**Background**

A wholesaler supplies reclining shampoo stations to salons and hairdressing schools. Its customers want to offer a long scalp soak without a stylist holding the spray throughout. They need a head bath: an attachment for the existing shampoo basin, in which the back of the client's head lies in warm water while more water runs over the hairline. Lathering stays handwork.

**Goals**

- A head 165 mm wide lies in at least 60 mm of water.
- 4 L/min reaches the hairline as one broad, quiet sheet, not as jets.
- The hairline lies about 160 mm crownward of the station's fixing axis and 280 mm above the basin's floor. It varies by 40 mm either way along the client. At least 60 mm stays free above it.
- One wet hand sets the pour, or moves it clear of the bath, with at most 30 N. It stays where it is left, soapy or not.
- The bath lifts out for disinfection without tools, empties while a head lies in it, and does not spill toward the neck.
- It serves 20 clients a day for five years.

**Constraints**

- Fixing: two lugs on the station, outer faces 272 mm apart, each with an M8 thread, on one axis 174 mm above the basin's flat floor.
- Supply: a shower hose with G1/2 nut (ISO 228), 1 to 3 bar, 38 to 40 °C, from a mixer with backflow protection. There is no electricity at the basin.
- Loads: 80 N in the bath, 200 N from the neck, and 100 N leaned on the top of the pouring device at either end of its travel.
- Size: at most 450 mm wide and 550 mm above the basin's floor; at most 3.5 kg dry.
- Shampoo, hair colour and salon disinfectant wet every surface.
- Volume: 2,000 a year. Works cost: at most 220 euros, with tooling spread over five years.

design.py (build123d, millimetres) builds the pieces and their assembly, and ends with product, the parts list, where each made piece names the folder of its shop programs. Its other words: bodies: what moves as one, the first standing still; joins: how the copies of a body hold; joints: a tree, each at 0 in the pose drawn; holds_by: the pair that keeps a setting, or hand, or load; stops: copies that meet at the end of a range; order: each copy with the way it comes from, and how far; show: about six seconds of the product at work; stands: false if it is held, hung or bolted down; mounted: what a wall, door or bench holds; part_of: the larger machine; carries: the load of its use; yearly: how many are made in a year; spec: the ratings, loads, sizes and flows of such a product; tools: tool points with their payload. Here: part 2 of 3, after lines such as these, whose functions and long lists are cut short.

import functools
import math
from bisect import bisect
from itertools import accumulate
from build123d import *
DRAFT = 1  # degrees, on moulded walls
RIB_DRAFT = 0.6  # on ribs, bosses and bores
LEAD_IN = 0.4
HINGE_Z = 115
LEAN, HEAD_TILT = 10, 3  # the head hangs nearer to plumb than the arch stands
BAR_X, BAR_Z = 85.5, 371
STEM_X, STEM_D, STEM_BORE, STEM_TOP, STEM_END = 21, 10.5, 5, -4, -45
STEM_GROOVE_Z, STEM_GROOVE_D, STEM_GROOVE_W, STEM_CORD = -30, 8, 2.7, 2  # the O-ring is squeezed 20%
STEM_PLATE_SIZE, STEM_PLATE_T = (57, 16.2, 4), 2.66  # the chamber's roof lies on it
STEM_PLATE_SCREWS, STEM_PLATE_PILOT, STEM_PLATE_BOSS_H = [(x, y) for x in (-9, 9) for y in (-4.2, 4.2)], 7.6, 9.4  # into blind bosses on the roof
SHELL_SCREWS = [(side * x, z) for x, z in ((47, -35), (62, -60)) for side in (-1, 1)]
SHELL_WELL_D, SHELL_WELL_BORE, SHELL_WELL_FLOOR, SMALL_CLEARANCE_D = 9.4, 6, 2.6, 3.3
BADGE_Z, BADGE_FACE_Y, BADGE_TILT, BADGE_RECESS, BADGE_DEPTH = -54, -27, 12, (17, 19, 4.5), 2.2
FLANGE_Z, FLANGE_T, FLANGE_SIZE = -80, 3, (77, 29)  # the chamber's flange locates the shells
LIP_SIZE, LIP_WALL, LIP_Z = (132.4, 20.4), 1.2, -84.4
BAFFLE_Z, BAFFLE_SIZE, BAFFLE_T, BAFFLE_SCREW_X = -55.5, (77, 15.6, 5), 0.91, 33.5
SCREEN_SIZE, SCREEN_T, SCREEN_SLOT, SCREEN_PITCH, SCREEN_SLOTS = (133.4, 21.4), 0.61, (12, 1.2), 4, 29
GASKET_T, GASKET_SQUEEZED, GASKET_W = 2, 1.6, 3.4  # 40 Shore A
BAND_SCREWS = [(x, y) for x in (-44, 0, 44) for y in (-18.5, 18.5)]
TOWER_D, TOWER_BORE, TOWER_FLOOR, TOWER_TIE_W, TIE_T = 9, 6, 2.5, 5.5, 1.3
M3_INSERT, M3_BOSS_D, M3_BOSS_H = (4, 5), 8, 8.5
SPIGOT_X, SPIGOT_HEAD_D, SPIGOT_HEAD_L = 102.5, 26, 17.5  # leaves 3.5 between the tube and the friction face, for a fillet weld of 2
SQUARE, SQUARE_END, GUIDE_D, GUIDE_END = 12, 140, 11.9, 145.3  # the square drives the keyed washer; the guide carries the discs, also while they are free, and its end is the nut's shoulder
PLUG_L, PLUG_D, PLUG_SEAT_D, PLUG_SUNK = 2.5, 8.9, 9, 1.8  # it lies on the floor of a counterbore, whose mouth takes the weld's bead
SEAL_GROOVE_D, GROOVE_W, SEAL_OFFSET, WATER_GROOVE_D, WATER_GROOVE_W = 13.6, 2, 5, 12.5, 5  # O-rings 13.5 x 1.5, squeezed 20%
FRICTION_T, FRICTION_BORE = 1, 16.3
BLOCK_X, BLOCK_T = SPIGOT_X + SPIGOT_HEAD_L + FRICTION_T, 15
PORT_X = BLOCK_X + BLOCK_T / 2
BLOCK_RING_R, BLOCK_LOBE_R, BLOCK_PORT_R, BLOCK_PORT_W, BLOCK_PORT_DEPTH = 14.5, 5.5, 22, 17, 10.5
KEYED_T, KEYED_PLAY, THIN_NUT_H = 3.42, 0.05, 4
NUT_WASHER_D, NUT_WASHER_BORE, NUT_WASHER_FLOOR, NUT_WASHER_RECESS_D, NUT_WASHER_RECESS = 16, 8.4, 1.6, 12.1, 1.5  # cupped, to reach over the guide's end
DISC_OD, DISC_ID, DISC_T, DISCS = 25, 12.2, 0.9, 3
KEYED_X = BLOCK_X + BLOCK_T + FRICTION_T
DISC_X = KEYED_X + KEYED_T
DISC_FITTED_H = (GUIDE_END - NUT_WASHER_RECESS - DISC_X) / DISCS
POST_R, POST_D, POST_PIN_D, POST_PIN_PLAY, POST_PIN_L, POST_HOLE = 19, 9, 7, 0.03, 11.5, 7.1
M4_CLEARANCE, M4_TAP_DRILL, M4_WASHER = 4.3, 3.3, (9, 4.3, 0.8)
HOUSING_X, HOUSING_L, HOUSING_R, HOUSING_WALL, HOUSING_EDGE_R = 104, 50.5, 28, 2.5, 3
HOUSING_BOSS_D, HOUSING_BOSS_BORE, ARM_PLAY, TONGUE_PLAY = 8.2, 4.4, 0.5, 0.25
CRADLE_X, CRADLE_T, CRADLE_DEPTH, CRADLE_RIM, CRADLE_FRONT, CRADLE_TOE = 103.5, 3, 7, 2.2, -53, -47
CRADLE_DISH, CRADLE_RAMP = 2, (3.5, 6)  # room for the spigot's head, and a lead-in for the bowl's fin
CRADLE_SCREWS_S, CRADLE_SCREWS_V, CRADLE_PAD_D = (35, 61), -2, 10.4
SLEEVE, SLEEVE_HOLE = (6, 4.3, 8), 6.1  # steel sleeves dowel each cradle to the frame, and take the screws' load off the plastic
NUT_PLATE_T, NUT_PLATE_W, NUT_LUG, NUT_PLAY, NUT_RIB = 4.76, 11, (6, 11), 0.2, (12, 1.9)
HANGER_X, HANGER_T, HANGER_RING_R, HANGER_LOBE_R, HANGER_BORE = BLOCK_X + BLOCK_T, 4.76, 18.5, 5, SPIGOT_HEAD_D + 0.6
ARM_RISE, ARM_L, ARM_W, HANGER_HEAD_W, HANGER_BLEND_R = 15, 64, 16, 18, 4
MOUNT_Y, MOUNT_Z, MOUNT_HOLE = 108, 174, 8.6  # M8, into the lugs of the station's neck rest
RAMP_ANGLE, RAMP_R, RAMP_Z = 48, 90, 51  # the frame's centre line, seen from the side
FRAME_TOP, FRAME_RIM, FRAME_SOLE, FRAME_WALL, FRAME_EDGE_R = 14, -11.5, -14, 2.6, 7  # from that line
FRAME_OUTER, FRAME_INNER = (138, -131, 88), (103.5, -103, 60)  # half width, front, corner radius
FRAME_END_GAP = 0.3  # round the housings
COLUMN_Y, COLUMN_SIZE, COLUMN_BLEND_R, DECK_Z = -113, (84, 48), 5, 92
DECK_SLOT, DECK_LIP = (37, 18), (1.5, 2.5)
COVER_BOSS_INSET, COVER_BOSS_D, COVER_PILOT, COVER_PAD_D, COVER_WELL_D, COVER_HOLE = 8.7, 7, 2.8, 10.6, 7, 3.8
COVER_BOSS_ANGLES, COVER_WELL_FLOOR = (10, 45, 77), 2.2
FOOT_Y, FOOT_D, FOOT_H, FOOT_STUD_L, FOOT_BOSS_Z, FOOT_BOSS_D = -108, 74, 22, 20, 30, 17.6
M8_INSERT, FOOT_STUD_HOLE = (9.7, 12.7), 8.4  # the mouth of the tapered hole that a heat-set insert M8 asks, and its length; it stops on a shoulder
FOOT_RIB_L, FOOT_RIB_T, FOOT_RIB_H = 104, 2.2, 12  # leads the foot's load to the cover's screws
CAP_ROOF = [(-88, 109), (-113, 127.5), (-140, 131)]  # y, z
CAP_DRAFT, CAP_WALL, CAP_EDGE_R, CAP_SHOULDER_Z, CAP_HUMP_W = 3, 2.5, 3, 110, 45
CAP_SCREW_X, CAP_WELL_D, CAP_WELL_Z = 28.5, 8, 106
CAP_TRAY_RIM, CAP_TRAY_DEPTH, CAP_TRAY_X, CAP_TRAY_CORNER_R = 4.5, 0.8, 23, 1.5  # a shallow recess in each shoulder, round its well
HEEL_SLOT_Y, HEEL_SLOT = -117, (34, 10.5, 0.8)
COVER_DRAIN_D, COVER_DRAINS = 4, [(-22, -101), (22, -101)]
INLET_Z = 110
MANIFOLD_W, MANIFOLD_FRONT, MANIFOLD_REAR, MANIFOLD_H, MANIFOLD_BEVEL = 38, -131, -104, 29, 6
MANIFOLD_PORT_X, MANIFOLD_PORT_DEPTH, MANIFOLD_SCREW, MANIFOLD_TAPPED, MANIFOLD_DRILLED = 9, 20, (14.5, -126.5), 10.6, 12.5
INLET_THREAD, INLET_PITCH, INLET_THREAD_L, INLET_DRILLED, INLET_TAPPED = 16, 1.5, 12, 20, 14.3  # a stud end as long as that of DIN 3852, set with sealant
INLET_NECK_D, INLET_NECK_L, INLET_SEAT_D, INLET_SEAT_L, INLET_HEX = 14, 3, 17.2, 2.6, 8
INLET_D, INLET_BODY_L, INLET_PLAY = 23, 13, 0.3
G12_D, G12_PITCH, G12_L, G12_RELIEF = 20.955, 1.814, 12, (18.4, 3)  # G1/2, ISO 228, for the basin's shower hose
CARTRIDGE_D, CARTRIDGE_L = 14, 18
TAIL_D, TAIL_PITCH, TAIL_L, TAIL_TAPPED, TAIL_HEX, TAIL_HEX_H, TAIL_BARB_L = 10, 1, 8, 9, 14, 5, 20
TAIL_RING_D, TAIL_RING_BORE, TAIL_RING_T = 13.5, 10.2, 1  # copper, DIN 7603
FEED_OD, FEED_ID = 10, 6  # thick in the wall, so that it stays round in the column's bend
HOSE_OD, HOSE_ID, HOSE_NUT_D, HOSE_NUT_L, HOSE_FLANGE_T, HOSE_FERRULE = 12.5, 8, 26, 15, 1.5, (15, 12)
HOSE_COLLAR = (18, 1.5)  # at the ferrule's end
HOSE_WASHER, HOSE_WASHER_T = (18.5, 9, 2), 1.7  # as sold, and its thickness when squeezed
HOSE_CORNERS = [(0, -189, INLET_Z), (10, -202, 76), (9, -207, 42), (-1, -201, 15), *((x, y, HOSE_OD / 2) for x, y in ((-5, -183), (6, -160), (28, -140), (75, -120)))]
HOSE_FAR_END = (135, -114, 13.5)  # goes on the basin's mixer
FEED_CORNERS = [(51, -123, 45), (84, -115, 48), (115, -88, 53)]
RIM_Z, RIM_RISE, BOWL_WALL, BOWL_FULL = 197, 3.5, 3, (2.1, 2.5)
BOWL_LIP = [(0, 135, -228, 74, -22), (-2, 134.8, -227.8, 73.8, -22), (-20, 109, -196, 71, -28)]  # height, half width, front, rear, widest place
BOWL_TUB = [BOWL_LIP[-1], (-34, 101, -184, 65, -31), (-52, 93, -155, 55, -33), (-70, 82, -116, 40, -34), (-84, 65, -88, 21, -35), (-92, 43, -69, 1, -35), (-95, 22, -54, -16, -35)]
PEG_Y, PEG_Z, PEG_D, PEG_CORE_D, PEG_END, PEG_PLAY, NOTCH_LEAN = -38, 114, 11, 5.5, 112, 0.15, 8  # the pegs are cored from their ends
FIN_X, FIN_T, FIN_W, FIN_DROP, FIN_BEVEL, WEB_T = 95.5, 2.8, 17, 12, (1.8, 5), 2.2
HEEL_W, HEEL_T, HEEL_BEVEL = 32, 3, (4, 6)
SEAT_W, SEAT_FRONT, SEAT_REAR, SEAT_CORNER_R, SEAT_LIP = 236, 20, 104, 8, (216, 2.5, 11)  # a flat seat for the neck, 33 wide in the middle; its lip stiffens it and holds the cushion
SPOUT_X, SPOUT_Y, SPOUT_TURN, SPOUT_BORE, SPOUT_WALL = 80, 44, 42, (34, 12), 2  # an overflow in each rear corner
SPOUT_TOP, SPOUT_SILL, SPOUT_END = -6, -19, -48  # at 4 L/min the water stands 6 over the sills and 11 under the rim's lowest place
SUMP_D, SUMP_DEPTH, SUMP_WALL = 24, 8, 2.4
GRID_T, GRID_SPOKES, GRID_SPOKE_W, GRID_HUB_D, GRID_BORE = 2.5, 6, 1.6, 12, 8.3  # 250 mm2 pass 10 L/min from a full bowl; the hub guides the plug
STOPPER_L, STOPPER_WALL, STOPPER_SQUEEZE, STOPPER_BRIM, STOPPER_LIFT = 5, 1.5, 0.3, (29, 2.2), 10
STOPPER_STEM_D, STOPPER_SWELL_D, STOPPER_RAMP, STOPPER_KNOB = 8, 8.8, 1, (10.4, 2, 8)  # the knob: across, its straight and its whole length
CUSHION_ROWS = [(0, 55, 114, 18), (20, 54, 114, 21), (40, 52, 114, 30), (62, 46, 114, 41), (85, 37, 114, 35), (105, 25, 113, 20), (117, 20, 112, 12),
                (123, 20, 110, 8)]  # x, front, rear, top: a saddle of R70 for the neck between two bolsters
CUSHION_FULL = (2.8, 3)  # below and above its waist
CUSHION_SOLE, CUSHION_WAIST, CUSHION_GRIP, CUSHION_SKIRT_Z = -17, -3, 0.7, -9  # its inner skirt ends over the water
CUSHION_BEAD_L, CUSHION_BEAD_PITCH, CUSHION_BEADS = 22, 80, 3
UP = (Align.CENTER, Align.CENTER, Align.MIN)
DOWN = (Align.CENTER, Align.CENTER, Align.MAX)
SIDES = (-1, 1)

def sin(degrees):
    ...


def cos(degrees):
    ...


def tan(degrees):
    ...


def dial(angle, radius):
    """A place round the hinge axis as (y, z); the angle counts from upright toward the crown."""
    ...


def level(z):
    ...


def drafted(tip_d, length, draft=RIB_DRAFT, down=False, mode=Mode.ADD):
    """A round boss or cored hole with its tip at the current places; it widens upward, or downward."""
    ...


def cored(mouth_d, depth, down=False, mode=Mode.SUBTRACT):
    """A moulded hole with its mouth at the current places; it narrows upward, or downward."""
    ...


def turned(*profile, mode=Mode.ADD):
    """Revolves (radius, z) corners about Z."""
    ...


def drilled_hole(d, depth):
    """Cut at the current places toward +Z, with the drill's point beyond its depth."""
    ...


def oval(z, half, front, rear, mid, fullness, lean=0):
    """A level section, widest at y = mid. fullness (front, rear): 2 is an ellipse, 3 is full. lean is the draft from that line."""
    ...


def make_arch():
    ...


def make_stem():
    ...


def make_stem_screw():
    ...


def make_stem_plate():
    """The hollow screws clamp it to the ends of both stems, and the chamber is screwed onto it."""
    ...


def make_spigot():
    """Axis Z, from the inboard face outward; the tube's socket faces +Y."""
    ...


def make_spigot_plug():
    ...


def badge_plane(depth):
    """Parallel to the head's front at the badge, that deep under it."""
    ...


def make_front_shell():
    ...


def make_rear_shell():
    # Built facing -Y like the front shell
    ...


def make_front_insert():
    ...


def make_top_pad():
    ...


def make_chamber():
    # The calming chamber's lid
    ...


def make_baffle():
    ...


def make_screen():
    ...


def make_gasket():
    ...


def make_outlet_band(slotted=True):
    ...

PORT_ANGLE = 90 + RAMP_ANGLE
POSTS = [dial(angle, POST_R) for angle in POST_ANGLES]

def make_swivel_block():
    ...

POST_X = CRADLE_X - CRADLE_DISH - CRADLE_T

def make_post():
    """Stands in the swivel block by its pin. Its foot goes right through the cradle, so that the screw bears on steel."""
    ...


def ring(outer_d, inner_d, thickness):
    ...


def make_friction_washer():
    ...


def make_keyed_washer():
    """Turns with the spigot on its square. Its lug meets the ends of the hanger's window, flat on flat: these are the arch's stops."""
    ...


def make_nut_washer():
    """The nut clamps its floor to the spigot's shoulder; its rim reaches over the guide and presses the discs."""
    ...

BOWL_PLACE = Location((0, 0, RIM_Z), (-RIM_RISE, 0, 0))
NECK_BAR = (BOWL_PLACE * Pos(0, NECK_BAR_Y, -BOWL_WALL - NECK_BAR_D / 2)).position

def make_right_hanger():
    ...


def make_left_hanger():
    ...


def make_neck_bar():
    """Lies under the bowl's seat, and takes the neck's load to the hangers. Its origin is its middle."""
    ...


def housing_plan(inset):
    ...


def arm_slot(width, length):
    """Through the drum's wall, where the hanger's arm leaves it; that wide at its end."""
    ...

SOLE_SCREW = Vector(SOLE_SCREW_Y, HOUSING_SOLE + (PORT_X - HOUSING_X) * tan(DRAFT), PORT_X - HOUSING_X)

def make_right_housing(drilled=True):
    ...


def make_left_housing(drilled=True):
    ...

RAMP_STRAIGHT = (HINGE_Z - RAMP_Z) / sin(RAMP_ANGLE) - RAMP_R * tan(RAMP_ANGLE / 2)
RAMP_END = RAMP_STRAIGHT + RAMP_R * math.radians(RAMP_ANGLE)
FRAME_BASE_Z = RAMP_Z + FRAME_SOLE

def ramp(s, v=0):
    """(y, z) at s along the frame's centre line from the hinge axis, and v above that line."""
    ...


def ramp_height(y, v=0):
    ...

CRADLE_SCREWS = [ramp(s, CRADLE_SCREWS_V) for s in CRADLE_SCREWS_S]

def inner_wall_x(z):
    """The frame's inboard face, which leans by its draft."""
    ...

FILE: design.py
CRADLE_PEG = (PEG_Y, PEG_Z - HINGE_Z + PEG_PLAY)
CRADLE_TOP = [dial(55, HOUSING_R - 1), *((y, CRADLE_PEG[1] + z) for y, z in ((PEG_Y - 4, 2), (PEG_Y - 7.5, 7), (CRADLE_FRONT + 1, 7)))]  # a funnel over the notch


def sleeve_x(z):
    """The outboard end of a sleeve, on the nut plate."""
    return inner_wall_x(z) + FRAME_WALL


def cradle_plan():
    """A disc that closes the housing, and a fin with the notch for the bowl's peg."""
    toe = ramp_height(CRADLE_TOE, FRAME_RIM + 1) - HINGE_Z
    heel, knee = ((y, z - HINGE_Z) for y, z in (ramp(s, FRAME_RIM + 1) for s in (10, RAMP_STRAIGHT)))
    with BuildSketch() as plan:
        add(housing_plan(0))
        Polygon((0, 0), *CRADLE_TOP, (CRADLE_FRONT, CRADLE_PEG[1] - 10), (CRADLE_TOE, toe), knee, heel, align=None)
        with Locations(Vector(CRADLE_PEG) + Vector(dial(-NOTCH_LEAN, PEG_D / 2))):
            SlotCenterToCenter(PEG_D, PEG_D + 2 * PEG_PLAY, rotation=90 - NOTCH_LEAN, mode=Mode.SUBTRACT)
    return plan.sketch


@functools.cache
def make_right_cradle():
    plan, screws = cradle_plan(), [(y, z - HINGE_Z) for y, z in CRADLE_SCREWS]
    with BuildSketch() as hollow:
        add(plan)
        offset(amount=-CRADLE_RIM)
    with BuildPart() as ramps:  # on the inboard edge of both prongs
        for start, end in zip(CRADLE_TOP, CRADLE_TOP[1:]):
            run, (deep, tall) = Vector(end) - Vector(start), CRADLE_RAMP
            with BuildSketch(Plane((*start, -CRADLE_DEPTH), x_dir=(0, 0, 1), z_dir=run)):
                Polygon((0, 0), (deep, 0), (0, -tall), align=None)
            extrude(amount=run.length + 2)
    with BuildPart() as tongue:  # closes the housing's slot behind the hanger
        reach, inside = HANGER_X - ARM_PLAY - CRADLE_X, HOUSING_R - HOUSING_WALL
        Cone(HOUSING_R, HOUSING_R - reach * tan(DRAFT), reach, align=UP)
        drafted(2 * inside, reach, mode=Mode.SUBTRACT)
        add(arm_slot(ARM_W + 2 * (ARM_PLAY - TONGUE_PLAY), reach), mode=Mode.INTERSECT)
    with BuildPart() as cradle:
        extrude(plan, amount=CRADLE_DEPTH, taper=RIB_DRAFT)
        mirror(about=Plane.XY, mode=Mode.REPLACE)
        extrude(hollow.sketch.moved(Location((0, 0, -CRADLE_DEPTH))), amount=CRADLE_DEPTH - CRADLE_T, taper=RIB_DRAFT, mode=Mode.SUBTRACT)
        extrude(housing_plan(0.3).moved(Pos(0, 0, -CRADLE_T)), amount=-CRADLE_DISH)
        extrude(housing_plan(HOUSING_WALL), amount=-CRADLE_DISH, mode=Mode.SUBTRACT)
        add(ramps.part, mode=Mode.SUBTRACT)
        add(tongue.part)
        with BuildPart():  # pads on the frame's leaning wall
            with Locations(*screws):
                Cylinder(CRADLE_PAD_D / 2, 3, align=UP)
            split(bisect_by=Plane((0, 0, inner_wall_x(HINGE_Z) - CRADLE_X), z_dir=(0, sin(DRAFT), -cos(DRAFT))))
        for y, z in screws:  # bosses make up the sleeves' length
            seat = sleeve_x(HINGE_Z + z) - SLEEVE[2] - CRADLE_X
            with Locations((y, z, seat)):
                drafted(CRADLE_PAD_D, -CRADLE_T - seat)
        with Locations(*POSTS):
            Hole(POST_HOLE / 2)
        with Locations(*screws):
            Hole(SLEEVE_HOLE / 2)
    return cradle.part


def make_left_cradle():
    with BuildPart() as cradle:
        add(make_right_cradle())
        mirror(about=Plane.XY, mode=Mode.REPLACE)
    return cradle.part


NUT_PLATE_SPAN = math.dist(*CRADLE_SCREWS)
NUT_PLATE_SLOPE = math.degrees(math.asin((CRADLE_SCREWS[0][1] - CRADLE_SCREWS[1][1]) / NUT_PLATE_SPAN))


def make_nut_plate():
    with BuildPart() as plate:
        with BuildSketch():
            SlotCenterToCenter(NUT_PLATE_SPAN, NUT_PLATE_W)
            Rectangle(*NUT_LUG, rotation=-NUT_PLATE_SLOPE, align=(Align.CENTER, Align.MIN))  # stands upright between two ribs of the frame
            with GridLocations(NUT_PLATE_SPAN, 0, 2, 1):
                Circle(2, mode=Mode.SUBTRACT)  # M4
        extrude(amount=NUT_PLATE_T)
    return plate.part


def nut_plate_plane(side):
    """On the inside of the frame's inner wall; Z lies toward +x on both sides."""
    high, low = (Vector(side * sleeve_x(z), y, z) for y, z in CRADLE_SCREWS)
    plane = Plane((high + low) / 2, x_dir=high - low, z_dir=(cos(DRAFT), 0, -side * sin(DRAFT)))
    return plane if side > 0 else plane.offset(-NUT_PLATE_T)


def nut_plate_ribs():
    """Two slotted ribs in each arm of the frame hold a nut plate in line with its holes."""
    plane, (reach, thick) = nut_plate_plane(1), NUT_RIB
    x, y, z = plane.origin
    height = 3 * NUT_PLATE_W
    with BuildPart() as slot:
        with BuildSketch(level(z - NUT_PLATE_W)):
            with Locations((x, y)):
                Rectangle(2 * (NUT_PLATE_T + 2 * NUT_PLAY), NUT_PLATE_SPAN)
        extrude(amount=height, taper=RIB_DRAFT)
        split(bisect_by=Plane(plane.origin + plane.y_dir * (NUT_PLATE_W / 2 + NUT_PLAY), z_dir=-plane.y_dir))
    with BuildPart() as ribs:
        for side in SIDES:
            aside = side * (NUT_LUG[0] + thick + NUT_PLAY) / 2
            with BuildSketch(Plane((x - 1, y + aside, z + aside * tan(NUT_PLATE_SLOPE) + height - 2), x_dir=(1, 0, 0), z_dir=(0, 0, -1))):
                Rectangle(reach, thick, align=(Align.MIN, Align.CENTER))
            extrude(amount=height, taper=RIB_DRAFT)
        add(slot.part, mode=Mode.SUBTRACT)
        mirror(about=Plane.YZ)
    return ribs.part


# ================================================================ base

def under_ramp(v):
    """All that lies under the frame's centre line, raised by v."""
    start, end = ramp(-40, v), ramp(RAMP_END + 110, v)
    with BuildPart() as space:
        with BuildSketch(Plane.YZ):
            with BuildLine():
                Polyline(ramp(RAMP_END, v), end, (end[0], -40), (90, -40), (90, start[1]), start, ramp(RAMP_STRAIGHT, v))
                ThreePointArc(ramp(RAMP_STRAIGHT, v), ramp((RAMP_STRAIGHT + RAMP_END) / 2, v), ramp(RAMP_END, v))
            make_face()
        extrude(amount=220, both=True)
    return space.part


def frame_prism(inset):
    """The U seen from above, rising with draft."""
    with BuildPart() as prism:
        with BuildSketch(level(FRAME_BASE_Z)):
            for (half, front, corner), grow, mode in ((FRAME_OUTER, -inset, Mode.ADD), (FRAME_INNER, inset, Mode.SUBTRACT)):
                RectangleRounded(2 * (half + grow), 2 * (grow - front), corner + grow, mode=mode)
            with Locations((0, 5 - inset)):
                Rectangle(400, 200, align=(Align.CENTER, Align.MIN), mode=Mode.SUBTRACT)
        extrude(amount=HINGE_Z, taper=DRAFT)
    return prism.part


def column_prism(inset, top):
    with BuildPart() as prism:
        with BuildSketch(level(FRAME_BASE_Z)):
            with Locations((0, COLUMN_Y)):
                SlotOverall(*(size - 2 * inset for size in COLUMN_SIZE))
        extrude(amount=top - FRAME_BASE_Z, taper=DRAFT)
    return prism.part


@functools.cache
def frame_body(inset):
    """The U and its column, solid down to the sole, less a wall of that thickness."""
    with BuildPart() as body:
        add(frame_prism(inset))
        add(under_ramp(FRAME_TOP - inset), mode=Mode.INTERSECT)
        walls = [f for f in body.faces() if abs(f.normal_at().Z) < 0.05 and f.center().Y < -5]
        on_top = lambda p: abs(p.Z - ramp_height(p.Y, FRAME_TOP - inset)) < 0.01
        fillet([e for f in walls for e in f.edges() if on_top(e @ 0.5)], FRAME_EDGE_R - inset)
        add(column_prism(inset, DECK_Z - inset))
        on_column = lambda p: abs(math.hypot(max(abs(p.X) - (COLUMN_SIZE[0] - COLUMN_SIZE[1]) / 2, 0), p.Y - COLUMN_Y) - COLUMN_SIZE[1] / 2 + inset + (p.Z - FRAME_BASE_Z) * tan(DRAFT)) < 0.01
        seam = [e for e in body.edges() if on_column(p := e @ 0.5) and FRAME_BASE_Z + 1 < p.Z < RAMP_Z + FRAME_TOP + 1 and abs(p.X) > 30]
        fillet(seam, COLUMN_BLEND_R + inset)
    return body.part


def drum_room():
    """What the two housings take from the ends of the frame and its cover; each can be drawn off outward."""
    with BuildPart() as room:
        with Locations((0, 0, HINGE_Z)):
            Cylinder(HOUSING_R + FRAME_END_GAP, 3 * FRAME_OUTER[0], rotation=(0, 90, 0))
    return room.part


def cover_screws():
    """Each cover screw: x, y, the height of its pad, and the way to the frame's inner wall."""
    half, front, corner = FRAME_INNER
    for side in (-1, 1):
        for angle in COVER_BOSS_ANGLES:
            reach = corner + COVER_BOSS_INSET
            x, y = side * (half - corner + reach * cos(angle)), front + corner - reach * sin(angle)
            yield x, y, ramp_height(y + COVER_PAD_D / 2, FRAME_RIM) + 2.5, math.degrees(math.atan2(sin(angle), -side * cos(angle)))


COVER_SCREWS = list(cover_screws())
DECK_SIZE = tuple(size - 2 * (DECK_Z - FRAME_BASE_Z) * tan(DRAFT) for size in COLUMN_SIZE)
MANIFOLD_SCREWS = [(side * MANIFOLD_SCREW[0], MANIFOLD_SCREW[1]) for side in (-1, 1)]


CAP_SCREWS = [(side * CAP_SCREW_X, COLUMN_Y) for side in (-1, 1)]


def deck_openings():
    # For the hose tails and the manifold's screws
    with BuildPart() as openings:
        with BuildSketch(level(DECK_Z)):
            with Locations((0, COLUMN_Y)):
                SlotOverall(*DECK_SLOT)
            with Locations(*MANIFOLD_SCREWS):
                Circle(M4_CLEARANCE / 2)
        extrude(amount=-FRAME_WALL)
    return openings.part


def make_frame(drilled=True):
    seat = CAP_WELL_Z - CAP_WALL
    with BuildPart() as bosses:  # screw bosses tied to the wall
        for x, y, z, way in COVER_SCREWS:
            with Locations((x, y, z)):
                drafted(COVER_BOSS_D, 45)
            with BuildSketch(Plane((x, y, z + 46), x_dir=(cos(way), sin(way), 0), z_dir=(0, 0, -1))):
                Rectangle(COVER_BOSS_INSET, TIE_T + 1, align=(Align.MIN, Align.CENTER))
            extrude(amount=45, taper=RIB_DRAFT)
    with BuildPart() as room:
        add(frame_body(FRAME_WALL))
        add([bosses.part, nut_plate_ribs()], mode=Mode.SUBTRACT)
    with BuildPart() as seats:  # lips locate the cap and two bosses take its screws
        with BuildSketch(level(DECK_Z)):
            with Locations((0, COLUMN_Y)):
                SlotOverall(*(size - 2 * CAP_WALL - 0.6 for size in DECK_SIZE))
                SlotOverall(*(size - 2 * CAP_WALL - 0.6 - 2 * DECK_LIP[0] for size in DECK_SIZE), mode=Mode.SUBTRACT)
                Rectangle(MANIFOLD_W + 4, COLUMN_SIZE[1], mode=Mode.SUBTRACT)
        extrude(amount=DECK_LIP[1])
        with Locations(*[(x, y, seat) for x, y in CAP_SCREWS]):
            drafted(COVER_BOSS_D, seat - DECK_Z, down=True)
    with BuildPart() as holes:
        add(deck_openings())
        for x, y, z, _ in COVER_SCREWS:
            with Locations((x, y, z)):
                cored(COVER_PILOT, ramp_height(y - COVER_PILOT / 2, FRAME_TOP - FRAME_WALL) - z - 0.5, mode=Mode.ADD)
        with Locations(*[(x, y, seat) for x, y in CAP_SCREWS]):
            cored(COVER_PILOT, seat - DECK_Z + 0.5, down=True, mode=Mode.ADD)
        if drilled:
            with Locations(*[Plane((side * FRAME_INNER[0], y, z), z_dir=(side, 0, 0)) for side in (-1, 1) for y, z in CRADLE_SCREWS]):
                Cylinder(SLEEVE_HOLE / 2, 2 * FRAME_WALL, align=UP)
    with BuildPart() as frame:
        add(frame_body(0))
        add(room.part, mode=Mode.SUBTRACT)
        add([under_ramp(FRAME_RIM), drum_room()], mode=Mode.SUBTRACT)
        add(seats.part)
        add(holes.part, mode=Mode.SUBTRACT)
    return frame.part


def make_frame_cover():
    floor = RAMP_Z + FRAME_RIM
    with BuildPart() as cover:
        add(frame_body(0))
        add(under_ramp(FRAME_RIM), mode=Mode.INTERSECT)
        for x, y, z, _ in COVER_SCREWS:
            with Locations((x, y, z)):
                drafted(COVER_PAD_D, z - FRAME_BASE_Z, down=True)
        add(under_ramp(FRAME_SOLE), mode=Mode.SUBTRACT)
        add(drum_room(), mode=Mode.SUBTRACT)
        with Locations(*[(x, y, z - COVER_WELL_FLOOR) for x, y, z, _ in COVER_SCREWS]):
            drafted(COVER_WELL_D, 20, down=True, mode=Mode.SUBTRACT)
            Cylinder(COVER_HOLE / 2, 3, align=UP, mode=Mode.SUBTRACT)
        with BuildSketch(level(floor)):  # a rib that locates it in the column
            with Locations((0, COLUMN_Y)):
                Rectangle(TIE_T + 0.5, COLUMN_SIZE[1] - 2 * FRAME_WALL - 0.6)
        extrude(amount=4, taper=DRAFT)
        with Locations((0, FOOT_Y, FOOT_BOSS_Z)):
            drafted(FOOT_BOSS_D, FRAME_BASE_Z - FOOT_BOSS_Z, draft=DRAFT)
        with BuildSketch(level(floor)):
            with Locations((0, FOOT_Y)):
                Rectangle(FOOT_RIB_L, FOOT_RIB_T)
        extrude(amount=FOOT_RIB_H, taper=RIB_DRAFT)
        with Locations((0, FOOT_Y, floor + FOOT_RIB_H)):
            drafted(FOOT_BOSS_D - 2, FOOT_RIB_H, draft=DRAFT, down=True)
        with Locations((0, FOOT_Y, FOOT_BOSS_Z + M8_INSERT[1])):
            drafted(FOOT_STUD_HOLE, FOOT_RIB_H, mode=Mode.SUBTRACT)
        with Locations((0, FOOT_Y, FOOT_BOSS_Z)):
            cored(*M8_INSERT)
        with Locations(*[(x, y, floor) for x, y in COVER_DRAINS]):
            Cylinder(COVER_DRAIN_D / 2, floor, align=DOWN, mode=Mode.SUBTRACT)
    return cover.part


CAP_ARC = Edge.make_three_point_arc(*CAP_ROOF)


def under_cap_roof(inset):
    with BuildPart() as space:
        with BuildSketch(Plane.YZ):
            with Locations(CAP_ARC.arc_center):
                Circle(CAP_ARC.radius - inset)
        extrude(amount=COLUMN_SIZE[0], both=True)
    return space.part


def heel_slot():
    with BuildPart() as slot:
        with BuildSketch(level(DECK_Z + MANIFOLD_H)):
            with Locations((0, HEEL_SLOT_Y)):
                RectangleRounded(*HEEL_SLOT)
        extrude(amount=CAP_ROOF[-1][1] - DECK_Z - MANIFOLD_H)
    return slot.part


def cap_body(inset):
    """Two flat shoulders, and a hump over the manifold whose roof follows the bowl."""
    with BuildPart() as prism:
        with BuildSketch(level(DECK_Z)):
            with Locations((0, COLUMN_Y)):
                SlotOverall(*(size - 2 * inset for size in DECK_SIZE))
        extrude(amount=50, taper=CAP_DRAFT)
    with BuildPart() as hump:
        with BuildSketch(level(CAP_SHOULDER_Z - CAP_WALL - CAP_EDGE_R)):
            with Locations((0, COLUMN_Y)):
                Rectangle(CAP_HUMP_W - 2 * inset, 2 * COLUMN_SIZE[1])
        extrude(amount=30, taper=DRAFT)
        add(prism.part, mode=Mode.INTERSECT)
        add(under_cap_roof(inset), mode=Mode.INTERSECT)
        fillet(max(hump.faces(), key=lambda f: f.normal_at().Z).edges(), CAP_EDGE_R - inset)
    with BuildPart() as body:
        add(prism.part)
        split(bisect_by=level(CAP_SHOULDER_Z - inset), keep=Keep.BOTTOM)
        fillet(body.faces().sort_by(Axis.Z)[-1].edges(), CAP_EDGE_R - inset)
        add(hump.part)
    return body.part


def inlet_plane(out=0):
    """On the manifold's front, looking toward the crown."""
    return Plane((0, MANIFOLD_FRONT - out, INLET_Z), x_dir=(1, 0, 0), z_dir=(0, -1, 0))


def make_column_cap():
    with BuildPart() as cap:
        add(cap_body(0))
        with BuildPart(mode=Mode.SUBTRACT):
            add(cap_body(CAP_WALL))
            with Locations(*[(x, y, CAP_WELL_Z - CAP_WALL) for x, y in CAP_SCREWS]):
                drafted(CAP_WELL_D + 4, 40, draft=DRAFT, mode=Mode.SUBTRACT)
        with Locations(*[(x, y, CAP_WELL_Z) for x, y in CAP_SCREWS]):
            drafted(CAP_WELL_D, 40, draft=DRAFT, mode=Mode.SUBTRACT)
            Cylinder(COVER_HOLE / 2, CAP_WALL, align=DOWN, mode=Mode.SUBTRACT)
        with BuildSketch(level(CAP_SHOULDER_Z)) as trays:
            with Locations((0, COLUMN_Y)):
                SlotOverall(*(size - 2 * CAP_TRAY_RIM for size in DECK_SIZE))
                Rectangle(2 * CAP_TRAY_X, COLUMN_SIZE[1], mode=Mode.SUBTRACT)
            fillet([v for v in trays.vertices() if abs(v.X) < CAP_TRAY_X + 0.1], CAP_TRAY_CORNER_R)
        extrude(amount=-CAP_TRAY_DEPTH, mode=Mode.SUBTRACT)
        with Locations(inlet_plane()):
            Cylinder(INLET_D / 2 + INLET_PLAY, 10, align=UP, mode=Mode.SUBTRACT)
        add(heel_slot(), mode=Mode.SUBTRACT)
    return cap.part


def make_manifold():
    # Divides the supply between the two legs, with its origin on the deck under the inlet's seat
    depth, port_y = MANIFOLD_REAR - MANIFOLD_FRONT, COLUMN_Y - MANIFOLD_FRONT
    with BuildPart() as manifold:
        Box(MANIFOLD_W, depth, MANIFOLD_H, align=(Align.CENTER, Align.MIN, Align.MIN))
        chamfer(manifold.edges().filter_by(Axis.X).group_by(Axis.Z)[-1].sort_by(Axis.Y)[-1], MANIFOLD_BEVEL)
        with Locations(Plane((0, 0, INLET_Z - DECK_Z), z_dir=(0, 1, 0))):
            for d, length in ((INLET_SEAT_D, INLET_SEAT_L), (INLET_THREAD, INLET_TAPPED)):
                Cylinder(d / 2, length, align=UP, mode=Mode.SUBTRACT)
            drafted(INLET_SEAT_D + 2 * LEAD_IN, LEAD_IN, draft=-45, mode=Mode.SUBTRACT)  # lead-in for the O-ring
            drilled_hole(INLET_THREAD - INLET_PITCH, INLET_DRILLED)
        with Locations((-MANIFOLD_PORT_X, port_y), (MANIFOLD_PORT_X, port_y)):
            Cylinder(TAIL_D / 2, TAIL_TAPPED, align=UP, mode=Mode.SUBTRACT)
            drilled_hole(TAIL_D - TAIL_PITCH, MANIFOLD_PORT_DEPTH)
        with Locations(*[(x, y - MANIFOLD_FRONT) for x, y in MANIFOLD_SCREWS]):  # M4
            Cylinder(2, MANIFOLD_TAPPED, align=UP, mode=Mode.SUBTRACT)
            drilled_hole(M4_TAP_DRILL, MANIFOLD_DRILLED)
    return manifold.part


INLET_L = INLET_BODY_L + G12_L


def make_inlet():
    thread, neck, body, pipe, relief = INLET_THREAD / 2, INLET_NECK_D / 2, INLET_D / 2, G12_D / 2, G12_RELIEF[0] / 2
    with BuildPart() as inlet:
        turned((0, -INLET_THREAD_L), (thread - 1, -INLET_THREAD_L), (thread, 1 - INLET_THREAD_L), (thread, -INLET_NECK_L), (neck, -INLET_NECK_L), (neck, 0), (body, 0),
               (body, INLET_BODY_L), (relief, INLET_BODY_L), (relief, INLET_BODY_L + G12_RELIEF[1]), (pipe, INLET_BODY_L + G12_RELIEF[1]), (pipe, INLET_L - 1.2), (pipe - 1.2, INLET_L), (0, INLET_L))
        with Locations((0, 0, INLET_L)):
            Cylinder(CARTRIDGE_D / 2, CARTRIDGE_L, align=DOWN, mode=Mode.SUBTRACT)
        with BuildSketch():  # the key's hexagon is the waterway too
            RegularPolygon(INLET_HEX / 2, 6, major_radius=False)
        extrude(amount=INLET_L, both=True, mode=Mode.SUBTRACT)
    return inlet.part


# ================================================================ bowl

PEG = (BOWL_PLACE.inverse() * Location((0, PEG_Y, PEG_Z))).position
HEEL = (BOWL_PLACE.inverse() * Location((0, HEEL_SLOT_Y, DECK_Z + MANIFOLD_H))).position
HEEL_ROOT = -60
SUMP_Y, BOWL_FLOOR = BOWL_TUB[-1][4], BOWL_TUB[-1][0] + BOWL_WALL
GRID_DEPTH = BOWL_WALL + SUMP_DEPTH - GRID_T  # from the floor down to the grid


def bowl_rows(wall):
    """The lip's and the tub's sections, moved inward by the wall."""
    rows = BOWL_LIP[1:] + BOWL_TUB[1:]
    moved = []
    for k, (z, *sizes, mid) in enumerate(rows):
        above, below = rows[max(k - 1, 0)], rows[min(k + 1, len(rows) - 1)]
        slopes = [abs(above[i] - below[i]) / (above[0] - below[0]) for i in (1, 2, 3)]
        lift = wall if k in (0, len(rows) - 1) else wall * slopes[0] / math.hypot(1, slopes[0])
        moved.append((z + lift, *(size + way * (wall * math.hypot(1, slope) - lift * slope) for size, slope, way in zip(sizes, slopes, (-1, 1, -1))), mid))
    return (moved[:2] if wall else BOWL_LIP), moved[1:]


@functools.cache
def bowl_body(wall):
    lip, tub = bowl_rows(wall)
    with BuildPart() as body:
        loft([oval(*row, BOWL_FULL) for row in lip], ruled=True)
        loft([oval(*row, BOWL_FULL) for row in tub])
    return body.part


def spout_plan(z, wall, way):
    """Sections of both overflows, looking up or down."""
    with BuildSketch(Plane((0, 0, z), x_dir=(1, 0, 0), z_dir=(0, 0, way))) as plan:
        for side in SIDES:
            with Locations((side * SPOUT_X, way * SPOUT_Y)):
                SlotOverall(*(size + 2 * wall for size in SPOUT_BORE), rotation=-side * way * SPOUT_TURN)
    return plan.sketch


def spout_bores():
    with BuildPart() as bores:
        extrude(spout_plan(SPOUT_TOP, 0, -1), amount=SPOUT_TOP - SPOUT_END, taper=RIB_DRAFT)
    return bores.part


def make_bowl():
    fin_end, sole = PEG.Z - FIN_DROP, BOWL_TUB[-1][0]
    fin_l, heel_l = BOWL_LIP[-1][0] - 2 - fin_end, HEEL_ROOT - HEEL.Z
    spread = 2 * fin_l * tan(RIB_DRAFT)
    downward = Plane((0, PEG.Y, fin_end + fin_l), x_dir=(1, 0, 0), z_dir=(0, 0, -1))
    with BuildPart() as heel:  # stands on the manifold
        with BuildSketch(Plane((0, HEEL.Y, HEEL_ROOT), x_dir=(1, 0, 0), z_dir=(0, 0, -1))):
            Rectangle(HEEL_W, HEEL_T + 2 * heel_l * tan(RIB_DRAFT))
        extrude(amount=heel_l + 1, taper=RIB_DRAFT)
        split(bisect_by=Plane(BOWL_PLACE.inverse() * Pos(0, 0, DECK_Z + MANIFOLD_H)))
        for side in SIDES:
            split(bisect_by=Plane((side * (HEEL_W / 2 - HEEL_BEVEL[0]), 0, HEEL.Z), z_dir=(-side * HEEL_BEVEL[1], 0, HEEL_BEVEL[0])))
    with BuildPart() as fins:  # a web and a fin on each side carry the pegs
        with BuildSketch(downward):
            Rectangle(2 * (FIN_X - 1), WEB_T + spread)
        extrude(amount=fin_l - FIN_BEVEL[1], taper=RIB_DRAFT)
        with BuildSketch(downward):
            with GridLocations(2 * FIN_X - FIN_T, 0, 2, 1):
                Rectangle(FIN_T + spread, FIN_W + spread)
        extrude(amount=fin_l, taper=RIB_DRAFT)
        for side in SIDES:
            split(bisect_by=Plane((side * (FIN_X - FIN_BEVEL[0]), 0, fin_end), z_dir=(-side * FIN_BEVEL[1], 0, FIN_BEVEL[0])))
    with BuildPart() as seat:
        lip_l, lip_t, lip_h = SEAT_LIP
        with BuildSketch():
            with Locations((0, SEAT_REAR)):
                RectangleRounded(SEAT_W, SEAT_REAR - SEAT_FRONT, SEAT_CORNER_R, align=(Align.CENTER, Align.MAX))
        extrude(amount=-BOWL_WALL)
        with BuildSketch(Plane((0, SEAT_REAR, -BOWL_WALL), x_dir=(1, 0, 0), z_dir=(0, 0, -1))):
            Rectangle(lip_l, lip_t, align=(Align.CENTER, Align.MIN))
        extrude(amount=lip_h - BOWL_WALL, taper=DRAFT)
    with BuildPart() as hollow:
        add(bowl_body(BOWL_WALL))
        extrude(spout_plan(SPOUT_END, SPOUT_WALL + 0.2, 1), amount=SPOUT_SILL - SPOUT_END, taper=RIB_DRAFT, mode=Mode.SUBTRACT)  # the weirs
    with BuildPart() as bowl:
        add(bowl_body(0))
        add([heel.part, fins.part, seat.part])
        extrude(spout_plan(SPOUT_TOP, SPOUT_WALL, -1), amount=SPOUT_TOP - SPOUT_END, taper=RIB_DRAFT)
        with Locations(*[Plane((side * PEG_END, PEG.Y, PEG.Z), z_dir=(-side, 0, 0)) for side in SIDES]):
            drafted(PEG_D - 2 * (PEG_END - CRADLE_X + CRADLE_DEPTH) * tan(RIB_DRAFT), PEG_END - FIN_X + 1)
            cored(PEG_CORE_D, PEG_END - FIN_X)
        with Locations((0, SUMP_Y, sole - SUMP_DEPTH)):  # the drain's stub
            drafted(SUMP_D + 2 * SUMP_WALL, SUMP_DEPTH, draft=DRAFT)
        add(hollow.part, mode=Mode.SUBTRACT)
        add(spout_bores(), mode=Mode.SUBTRACT)
        with Locations((0, SUMP_Y, BOWL_FLOOR)):  # the plug's seat
            cored(SUMP_D, GRID_DEPTH, down=True)
        with BuildSketch(level(sole - SUMP_DEPTH).shift_origin((0, SUMP_Y, sole - SUMP_DEPTH))):  # a hair grid in the stub's end
            Circle(SUMP_D / 2 - 0.3)
            Circle(GRID_HUB_D / 2, mode=Mode.SUBTRACT)
            with PolarLocations(SUMP_D / 2, GRID_SPOKES):
                Rectangle(SUMP_D, GRID_SPOKE_W, mode=Mode.SUBTRACT)
            Circle(GRID_BORE / 2)
        extrude(amount=GRID_T, mode=Mode.SUBTRACT)
    return bowl.part


def make_drain_plug():
    """Lies on the bowl's floor, where the bath presses it shut. A finger under the bowl pushes it up by its stem, whose swell clicks through the grid's hub
    and keeps it open or shut; the knob keeps it in the bowl."""
    root, lip = SUMP_D / 2 - 0.2, SUMP_D / 2 + STOPPER_SQUEEZE - STOPPER_L / 2 * tan(RIB_DRAFT)
    (brim_d, brim_t), (knob_d, knob_straight, knob_l), stem, swell = STOPPER_BRIM, STOPPER_KNOB, STOPPER_STEM_D / 2, STOPPER_SWELL_D / 2
    shut, lifted = -GRID_DEPTH - GRID_T, -GRID_DEPTH - STOPPER_LIFT  # the hub's underside when the plug is shut, and its top when it is lifted
    knob = shut - STOPPER_LIFT
    with BuildPart() as plug:
        turned((0, brim_t), (root, brim_t), (brim_d / 2, 0.6), (brim_d / 2, 0), (root, 0), (lip, -2), (lip, 1.5 - STOPPER_L), (lip - 0.8, -STOPPER_L),
               (lip - STOPPER_WALL, -STOPPER_L), (lip - STOPPER_WALL, -2), (root - STOPPER_WALL, 0), (stem, 0), (stem, shut), (swell, shut - STOPPER_RAMP),
               (swell, lifted + STOPPER_RAMP), (stem, lifted), (stem, knob), (knob_d / 2, knob), (knob_d / 2, knob - knob_straight), (stem - 0.5, knob - knob_l), (0, knob - knob_l))
    return plug.part


def cushion_groove():
    """The cushion lies flat on the bowl's seat, and grips it between an inner skirt and beads that hook under the seat's lip."""
    _, lip_t, lip_h = SEAT_LIP
    with BuildPart() as skirt:
        add(bowl_body(BOWL_WALL - CUSHION_GRIP))
        split(bisect_by=level(CUSHION_SKIRT_Z))
    with BuildPart() as groove:
        with Locations((0, SEAT_REAR - CUSHION_GRIP, 0)):
            Box(2 * BOWL_LIP[0][1], SEAT_REAR, 5 - CUSHION_SOLE, align=(Align.CENTER, Align.MAX, Align.MAX))
        with Locations((0, SEAT_REAR - lip_t, -lip_h)), GridLocations(CUSHION_BEAD_PITCH, 0, CUSHION_BEADS, 1):
            Box(CUSHION_BEAD_L, lip_t, -CUSHION_SOLE, align=(Align.CENTER, Align.MIN, Align.MAX), mode=Mode.SUBTRACT)
        add(skirt.part, mode=Mode.SUBTRACT)
    return groove.part


def make_neck_cushion():
    rows = [(-x, *rest) for x, *rest in reversed(CUSHION_ROWS[1:])] + CUSHION_ROWS
    across = Plane((0, 0, 0), x_dir=(0, 1, 0), z_dir=(1, 0, 0))
    with BuildPart() as cushion:
        sections = []
        for x, front, rear, top in rows:
            sole = max(CUSHION_SOLE, 2 * CUSHION_WAIST - top)
            sections.append(across.shift_origin((0, (front + rear) / 2, 0)) * oval(x, (rear - front) / 2, sole, top, CUSHION_WAIST, CUSHION_FULL, lean=2))
        loft(sections)
        add(cushion_groove(), mode=Mode.SUBTRACT)
    return cushion.part

# ================================================================ bought parts

def pan_screw(d, length, head_d, head_h, point):
    with BuildPart() as screw:
        tip = 0.1 * d if point > d / 2 else d / 2 - point
        turned((0, -length), (tip, -length), (d / 2, point - length), (d / 2, 0), (head_d / 2, 0), (head_d / 2, 0.5 * head_h), (0.32 * head_d, head_h), (0, head_h))
        with Locations((0, 0, head_h)):
            for turn in (0, 90):
                Box(0.5 * head_d, 0.12 * head_d, 0.6 * head_h, rotation=(0, 0, turn), align=DOWN, mode=Mode.SUBTRACT)
    return screw.part


def tapping_screw(d, length):
    return pan_screw(d, length, 1.89 * d, 0.83 * d, 0.8 * d)


def m4_cap_screw(length):
    with BuildPart() as screw:
        turned((0, -length), (1.55, -length), (2, 0.45 - length), (2, 0), (3.5, 0), (3.5, 3.6), (3.15, 4), (0, 4))
        with BuildSketch(level(4)):
            RegularPolygon(1.5, 6, major_radius=False)
        extrude(amount=-2.2, mode=Mode.SUBTRACT)
    return screw.part


def button_screw(d, length, head_d, head_h, key):
    with BuildPart() as screw:
        turned((0, -length), (d / 2 - 0.5, -length), (d / 2, 0.5 - length), (d / 2, 0), (head_d / 2, 0), (head_d / 2, 0.15 * head_h), (0.45 * head_d, 0.4 * head_h),
               (0.34 * head_d, 0.76 * head_h), (0.21 * head_d, head_h), (0, head_h))
        with BuildSketch(level(head_h)):
            RegularPolygon(key / 2, 6, major_radius=False)
        extrude(amount=-0.6 * head_h, mode=Mode.SUBTRACT)
    return screw.part


def make_thin_nut():
    with BuildPart() as nut:
        with BuildSketch():
            RegularPolygon(6.5, 6, major_radius=False)
        extrude(amount=THIN_NUT_H)
        turned((0, 0), (6.5, 0), (7.6, 0.8), (7.6, THIN_NUT_H - 0.8), (6.5, THIN_NUT_H), (0, THIN_NUT_H), mode=Mode.INTERSECT)
        Hole(4)
    return nut.part


def heat_set_insert(thread, size):
    with BuildPart() as insert:
        Cylinder(size[0] / 2, size[1], align=DOWN)
        Hole(thread / 2)
    return insert.part


def make_foot_insert():
    with BuildPart() as insert:
        cored(*M8_INSERT, down=True, mode=Mode.ADD)
        Hole(4)
    return insert.part


def o_ring(bore, cord):
    with BuildPart() as seal:
        Torus((bore + cord) / 2, cord / 2)
    return seal.part


def make_disc_spring():
    rise = DISC_FITTED_H - DISC_T
    with BuildPart() as disc:
        turned((DISC_OD / 2, 0), (DISC_OD / 2, DISC_T), (DISC_ID / 2, DISC_FITTED_H), (DISC_ID / 2, rise))
    return disc.part


def make_hose_tail():
    neck, barb = 0.2 * TAIL_BARB_L, 0.2 * TAIL_BARB_L
    with BuildPart() as tail:
        with BuildSketch():
            RegularPolygon(TAIL_HEX / 2, 6, major_radius=False)
        extrude(amount=TAIL_HEX_H)
        Cylinder(TAIL_D / 2, TAIL_L, align=DOWN)
        chamfer(tail.edges().group_by(Axis.Z)[0], 0.6)
        Cylinder(FEED_ID / 2, TAIL_HEX_H + neck, align=UP)
        with Locations(*[(0, 0, TAIL_HEX_H + neck + k * barb) for k in range(4)]):
            Cone(FEED_ID / 2 + 0.5, FEED_ID / 2 - 0.1, barb, align=UP)
        Hole(2)
    return tail.part


def make_ear_clamp():
    with BuildPart() as clamp:
        Cylinder(FEED_OD / 2 + 0.35, 6, align=UP)
        with Locations((FEED_OD / 2 + 0.8, 0)):
            Box(3, 3.5, 6, align=UP)
        Hole(FEED_OD / 2 - 0.15)
    return clamp.part


def tail_planes(side):
    """The seats of one feed hose's two tails: under the manifold, and on the swivel block."""
    y, z = dial(PORT_ANGLE, 1)
    return [Plane((side * MANIFOLD_PORT_X, COLUMN_Y, DECK_Z), x_dir=(0, 1, 0), z_dir=(0, 0, -1)),
            Plane((side * PORT_X, y * BLOCK_PORT_R, HINGE_Z + z * BLOCK_PORT_R), x_dir=(0, -z, y), z_dir=(0, y, z))]


def hose(corners, outer_d, inner_d):
    """Rounds each corner with the widest bend that its two straights leave room for."""
    runs = [Vector(b) - Vector(a) for a, b in zip(corners, corners[1:])]
    radii = [0.49 * min(a.length, b.length) / tan(a.get_angle(b) / 2) for a, b in zip(runs, runs[1:])]
    with BuildPart() as run:
        with BuildLine():
            FilletPolyline(*corners, radius=radii)
        with BuildSketch(Plane(corners[0], z_dir=runs[0])):
            Circle(outer_d / 2)
            Circle(inner_d / 2, mode=Mode.SUBTRACT)
        sweep()
    return run.part


def make_feed_hose(side):
    # Runs down the column and along the outer side of the frame
    root = TAIL_RING_T + TAIL_HEX_H + 0.5
    first, last = tail_planes(side)
    corners = [Vector(side * MANIFOLD_PORT_X, COLUMN_Y, FEED_CORNERS[0][2]), *((side * x, y, z) for x, y, z in FEED_CORNERS), last.offset(root + 1.7 * TAIL_BARB_L).origin]
    return hose([first.offset(root).origin, *corners, last.offset(root).origin], FEED_OD, FEED_ID)


HOSE_ENDS = [inlet_plane(INLET_L + HOSE_WASHER_T), Plane(HOSE_FAR_END, z_dir=Vector(HOSE_CORNERS[-1]) - Vector(HOSE_FAR_END))]
HOSE_NUT_TOP = HOSE_FLANGE_T + 2.5


def make_supply_hose():
    """As sold, with a ferrule and a ribbed nut at each end."""
    with BuildPart() as nut:
        with BuildSketch(level(HOSE_NUT_TOP - HOSE_NUT_L)):
            Circle(HOSE_NUT_D / 2 - 0.8)
            with PolarLocations(HOSE_NUT_D / 2 - 1.5, 8):
                Circle(1.5)
        extrude(amount=HOSE_NUT_L)
        Cylinder(G12_D / 2, HOSE_NUT_L, align=DOWN, mode=Mode.SUBTRACT)
        Cylinder(HOSE_FERRULE[0] / 2, HOSE_FERRULE[1], align=UP)
        with Locations((0, 0, HOSE_FERRULE[1])):
            Cylinder(HOSE_COLLAR[0] / 2, HOSE_COLLAR[1], align=DOWN)
        Hole(HOSE_ID / 2)
    with BuildPart() as supply:
        add(hose([HOSE_ENDS[0].offset(1).origin, *HOSE_CORNERS, HOSE_ENDS[1].offset(1).origin], HOSE_OD, HOSE_ID))
        with Locations(*HOSE_ENDS):
            add(nut.part)
    return supply.part


def make_suction_cup():
    r = FOOT_D / 2
    with BuildPart() as cup:
        with BuildSketch(Plane.XZ):
            with BuildLine():
                ThreePointArc((0, 3), (0.6 * r, 1.8), (r - 3, 0))
                Polyline((r - 3, 0), (r, 0), (r, 2))
                Spline((r, 2), (0.75 * r, 8), (0.42 * r, 13), (0.32 * r, FOOT_H))
                Polyline((0.32 * r, FOOT_H), (4, FOOT_H), (4, 12), (0, 12), (0, 3))
            make_face()
        revolve(axis=Axis.Z)
    return cup.part


def make_foot_stud():
    with BuildPart() as stud:
        with Locations((0, 0, 12)):
            Cylinder(4, FOOT_H - 12 + FOOT_STUD_L, align=UP)
    return stud.part


# ================================================================ places

ARCH = Location((0, 0, HINGE_Z), (LEAN, 0, 0))
HEAD = ARCH * Location((0, 0, BAR_Z), (-HEAD_TILT, 0, 0))
FLIP = Rot(180, 0, 0)


def on_spigot(side, x):
    """On the arch's hinge axis, Z pointing outward and Y along the arch."""
    return ARCH * Plane((side * x, 0, 0), x_dir=(0, side, 0), z_dir=(side, 0, 0)).location


def on_hinge(x):
    return Plane((x, 0, HINGE_Z), x_dir=(0, 1, 0), z_dir=(1, 0, 0)).location


def facing(x, y, z, way):
    return Plane((x, y, z), z_dir=way).location


TAILS = [plane for side in SIDES for plane in tail_planes(side)]
SUMP = BOWL_PLACE * Pos(0, SUMP_Y, BOWL_FLOOR)  # the plug's seat
POST_FEET = [facing(side * POST_X, y, HINGE_Z + z, (-side, 0, 0)) for side in SIDES for y, z in POSTS]
SLEEVE_ENDS = [facing(side * (sleeve_x(z) - SLEEVE[2]), y, z, (-side, 0, 0)) for side in SIDES for y, z in CRADLE_SCREWS]
ON_WASHER = Pos(0, 0, M4_WASHER[2])

if __name__ == "__main__":
    stem, stem_screw, spigot, spigot_plug = make_stem(), make_stem_screw(), make_spigot(), make_spigot_plug()
    block, post, friction_washer, keyed_washer, nut_plate = make_swivel_block(), make_post(), make_friction_washer(), make_keyed_washer(), make_nut_plate()
    stem_seal, spigot_seal, disc_spring, thin_nut = o_ring(STEM_GROOVE_D, STEM_CORD), o_ring(13.5, 1.5), make_disc_spring(), make_thin_nut()
    head_screw, band_screw, base_screw = tapping_screw(2.9, 9.5), pan_screw(3, 8, 5.6, 2.4, 0.35), tapping_screw(3.5, 13)
    long_screw, short_screw, cradle_screw = pan_screw(4, 45, 8, 3.1, 0.45), m4_cap_screw(12), m4_cap_screw(16)
    sole_screw, bar_screw, mount_screw = button_screw(4, 10, 7.6, 2.2, 2.5), button_screw(6, 16, 10.5, 3.3, 4), button_screw(8, 16, 14, 4.4, 5)
    m3_insert, washer, nut_washer, sleeve = heat_set_insert(3, M3_INSERT), ring(*M4_WASHER), make_nut_washer(), ring(*SLEEVE)
    tail, tail_ring, ear_clamp = make_hose_tail(), ring(TAIL_RING_D, TAIL_RING_BORE, TAIL_RING_T), make_ear_clamp()
    assembly = Compound(children=[
        Location() * make_frame(),  # Frame-1
        Location() * make_frame_cover(),  # Frame cover-1
        Location() * make_column_cap(),  # Column cap-1
        Pos(0, MANIFOLD_FRONT, DECK_Z) * make_manifold(),  # Manifold-1
        inlet_plane().location * make_inlet(),  # Inlet-1
        inlet_plane(-INLET_SEAT_L / 2).location * o_ring(INLET_NECK_D, 2),  # Inlet O-ring-1
        inlet_plane(INLET_L - CARTRIDGE_L).location * ring(CARTRIDGE_D, 7, CARTRIDGE_L),  # Valve cartridge-1
        inlet_plane(INLET_L).location * ring(*HOSE_WASHER),  # Hose washer-1
        Location() * make_supply_hose(),  # Supply hose-1
        *[plane.location * tail_ring for plane in TAILS],  # Tail ring
        *[plane.offset(TAIL_RING_T).location * tail for plane in TAILS],  # Hose tail
        *[plane.offset(TAIL_RING_T + TAIL_HEX_H + 9).location * ear_clamp for plane in TAILS],  # Ear clamp
        Location() * make_feed_hose(-1),  # Left feed hose-1
        Location() * make_feed_hose(1),  # Right feed hose-1
        *[Pos(x, y, z - COVER_WELL_FLOOR) * FLIP * base_screw for x, y, z, _ in COVER_SCREWS],  # Base screw
        *[Pos(x, y, CAP_WELL_Z) * base_screw for x, y in CAP_SCREWS],  # Base screw
        *[Pos(x, y, DECK_Z - FRAME_WALL) * FLIP * short_screw for x, y in MANIFOLD_SCREWS],  # Short screw
        *[nut_plate_plane(side).location * nut_plate for side in SIDES],  # Nut plate
        *[place * FLIP * sleeve for place in SLEEVE_ENDS],  # Sleeve
        *[place * ON_WASHER * cradle_screw for place in SLEEVE_ENDS],  # Cradle screw
        Pos(0, FOOT_Y, FOOT_BOSS_Z) * FLIP * make_foot_insert(),  # Foot insert-1
        Pos(0, FOOT_Y, FOOT_BOSS_Z - THIN_NUT_H) * thin_nut,  # Foot nut-1
        Pos(0, FOOT_Y, 0) * make_foot_stud(),  # Foot stud-1
        Pos(0, FOOT_Y, 0) * make_suction_cup(),  # Suction cup-1
        on_hinge(-CRADLE_X) * make_left_cradle(),  # Left cradle-1
        on_hinge(CRADLE_X) * make_right_cradle(),  # Right cradle-1
        on_hinge(-HOUSING_X) * make_left_housing(),  # Left housing-1
        on_hinge(HOUSING_X) * make_right_housing(),  # Right housing-1
        *[on_hinge(side * PORT_X - BLOCK_T / 2) * block for side in SIDES],  # Swivel block
        *[place * FLIP * post for place in POST_FEET],  # Post
        *[place * washer for place in POST_FEET + SLEEVE_ENDS],  # Washer
        *[place * ON_WASHER * long_screw for place in POST_FEET],  # Long screw
        *[Pos(side * PORT_X, SOLE_SCREW.X, HINGE_Z + SOLE_SCREW.Y - M4_CLEARANCE / 2 * tan(DRAFT)) * FLIP * sole_screw for side in SIDES],  # Sole screw
        on_hinge(-HANGER_X) * make_left_hanger(),  # Left hanger-1
        on_hinge(HANGER_X) * make_right_hanger(),  # Right hanger-1
        facing(*NECK_BAR, (1, 0, 0)) * make_neck_bar(),  # Neck bar-1
        *[facing(side * (HANGER_X + HANGER_T), NECK_BAR.Y, NECK_BAR.Z, (side, 0, 0)) * bar_screw for side in SIDES],  # Bar screw
        *[facing(side * (HANGER_X + HANGER_T), MOUNT_Y, MOUNT_Z, (side, 0, 0)) * mount_screw for side in SIDES],  # Mount screw
        ARCH * make_arch(),  # Arch-1
        *[on_spigot(side, SPIGOT_X) * spigot for side in SIDES],  # Spigot
        *[on_spigot(side, SPIGOT_X + PLUG_SUNK) * spigot_plug for side in SIDES],  # Spigot plug
        *[on_spigot(side, PORT_X + way * SEAL_OFFSET) * spigot_seal for side in SIDES for way in SIDES],  # Spigot O-ring
        *[on_spigot(side, x) * friction_washer for side in SIDES for x in (BLOCK_X - FRICTION_T, BLOCK_X + BLOCK_T)],  # Friction washer
        *[on_spigot(1, side * (KEYED_X + KEYED_T / 2) - KEYED_T / 2) * keyed_washer for side in SIDES],  # Keyed washer
        *[on_spigot(side, DISC_X + (k + k % 2) * DISC_FITTED_H) * Rot(180 * k, 0, 0) * disc_spring for side in SIDES for k in range(DISCS)],  # Disc spring
        *[on_spigot(side, GUIDE_END - NUT_WASHER_RECESS) * nut_washer for side in SIDES],  # Nut washer
        *[on_spigot(side, GUIDE_END + NUT_WASHER_FLOOR) * thin_nut for side in SIDES],  # Lock nut
        *[HEAD * Pos(side * STEM_X, 0, 0) * stem for side in SIDES],  # Stem
        *[HEAD * Pos(side * STEM_X, 0, STEM_GROOVE_Z) * stem_seal for side in SIDES],  # Stem O-ring
        *[HEAD * Pos(side * STEM_X, 0, STEM_END - STEM_PLATE_T) * FLIP * stem_screw for side in SIDES],  # Stem screw
        HEAD * Pos(0, 0, STEM_END - STEM_PLATE_T) * make_stem_plate(),  # Stem plate-1
        HEAD * make_top_pad(),  # Top pad-1
        HEAD * make_chamber(),  # Chamber-1
        HEAD * Pos(0, 0, BAFFLE_Z - BAFFLE_T) * make_baffle(),  # Baffle-1
        HEAD * Pos(0, 0, LIP_Z - SCREEN_T) * make_screen(),  # Screen-1
        HEAD * Pos(0, 0, FLANGE_Z - GASKET_T) * make_gasket(),  # Gasket-1
        HEAD * make_outlet_band(),  # Outlet band-1
        HEAD * make_front_shell(),  # Front shell-1
        HEAD * Rot(0, 0, 180) * make_rear_shell(),  # Rear shell-1
        HEAD * badge_plane(BADGE_DEPTH).location * make_front_insert(),  # Front insert-1
        *[HEAD * facing(x, SHELL_WELL_FLOOR, z, (0, 1, 0)) * head_screw for x, z in SHELL_SCREWS],  # Head screw
        *[HEAD * Pos(side * BAFFLE_SCREW_X, 0, BAFFLE_Z - BAFFLE_T) * FLIP * head_screw for side in SIDES],  # Head screw
        *[HEAD * Pos(x, y, STEM_END - STEM_PLATE_T) * FLIP * head_screw for x, y in STEM_PLATE_SCREWS],  # Head screw
        *[HEAD * Pos(x, y, FLANGE_Z) * FLIP * m3_insert for x, y in BAND_SCREWS],  # Chamber insert
        *[HEAD * Pos(x, y, FLANGE_Z - TOWER_FLOOR) * FLIP * band_screw for x, y in BAND_SCREWS],  # Band screw
        BOWL_PLACE * make_bowl(),  # Bowl-1
        BOWL_PLACE * make_neck_cushion(),  # Neck cushion-1
        SUMP * make_drain_plug(),  # Drain plug-1
    ])


def made(name, material, finish):
    return {name: {"folder": name.lower().replace(" ", "_"), "material": material, "finish": finish}}


def thread(male, d, pitch, start, end):
    return {"male": male, "d": d, "pitch": pitch, "from": list(start), "to": list(end)}


def copies(name, *numbers):
    return [f"{name}-{n}" for n in numbers]


def put(names, way, travel):
    return {"put": names, "from": list(way), "travel": travel}


def spot(place, x=0, y=0, z=0):
    return list((place * Pos(x, y, z)).position)


ARCH_UP, HEAD_UP, HEAD_FRONT = (Vector(0, *dial(angle, 1)) for angle in (LEAN, LEAN - HEAD_TILT, LEAN - HEAD_TILT + 90))
BOWL_UP, PORT_WAY = Vector(0, sin(RIM_RISE), cos(RIM_RISE)), Vector(0, *dial(PORT_ANGLE, 1))
STEEL, BLACK, CHARCOAL = "stainless steel 304", "#1d1e21 plastic", "#33353a plastic"
STAINLESS = {"material": "stainless steel A2", "finish": "stainless steel"}
EPDM = {"material": "rubber EPDM", "finish": "black rubber"}

pieces = {
    **made("Frame", "PP-GF30", BLACK), **made("Frame cover", "PP-GF30", BLACK), **made("Column cap", "PP-GF30", BLACK),
    **made("Left cradle", "PP-GF30", BLACK), **made("Right cradle", "PP-GF30", BLACK),
    **made("Left housing", "PP-GF30", BLACK), **made("Right housing", "PP-GF30", BLACK),
    **made("Manifold", "brass C360", "brass"), **made("Inlet", "brass C360", "#1d1e21 blackened brass"), **made("Swivel block", "brass C360", "brass"),
    **made("Left hanger", STEEL, "satin stainless steel"), **made("Right hanger", STEEL, "satin stainless steel"), **made("Neck bar", STEEL, "stainless steel"),
    **made("Nut plate", STEEL, "stainless steel"), **made("Keyed washer", STEEL, "stainless steel"), **made("Friction washer", "phenolic laminate", "#6b4526 plastic"),
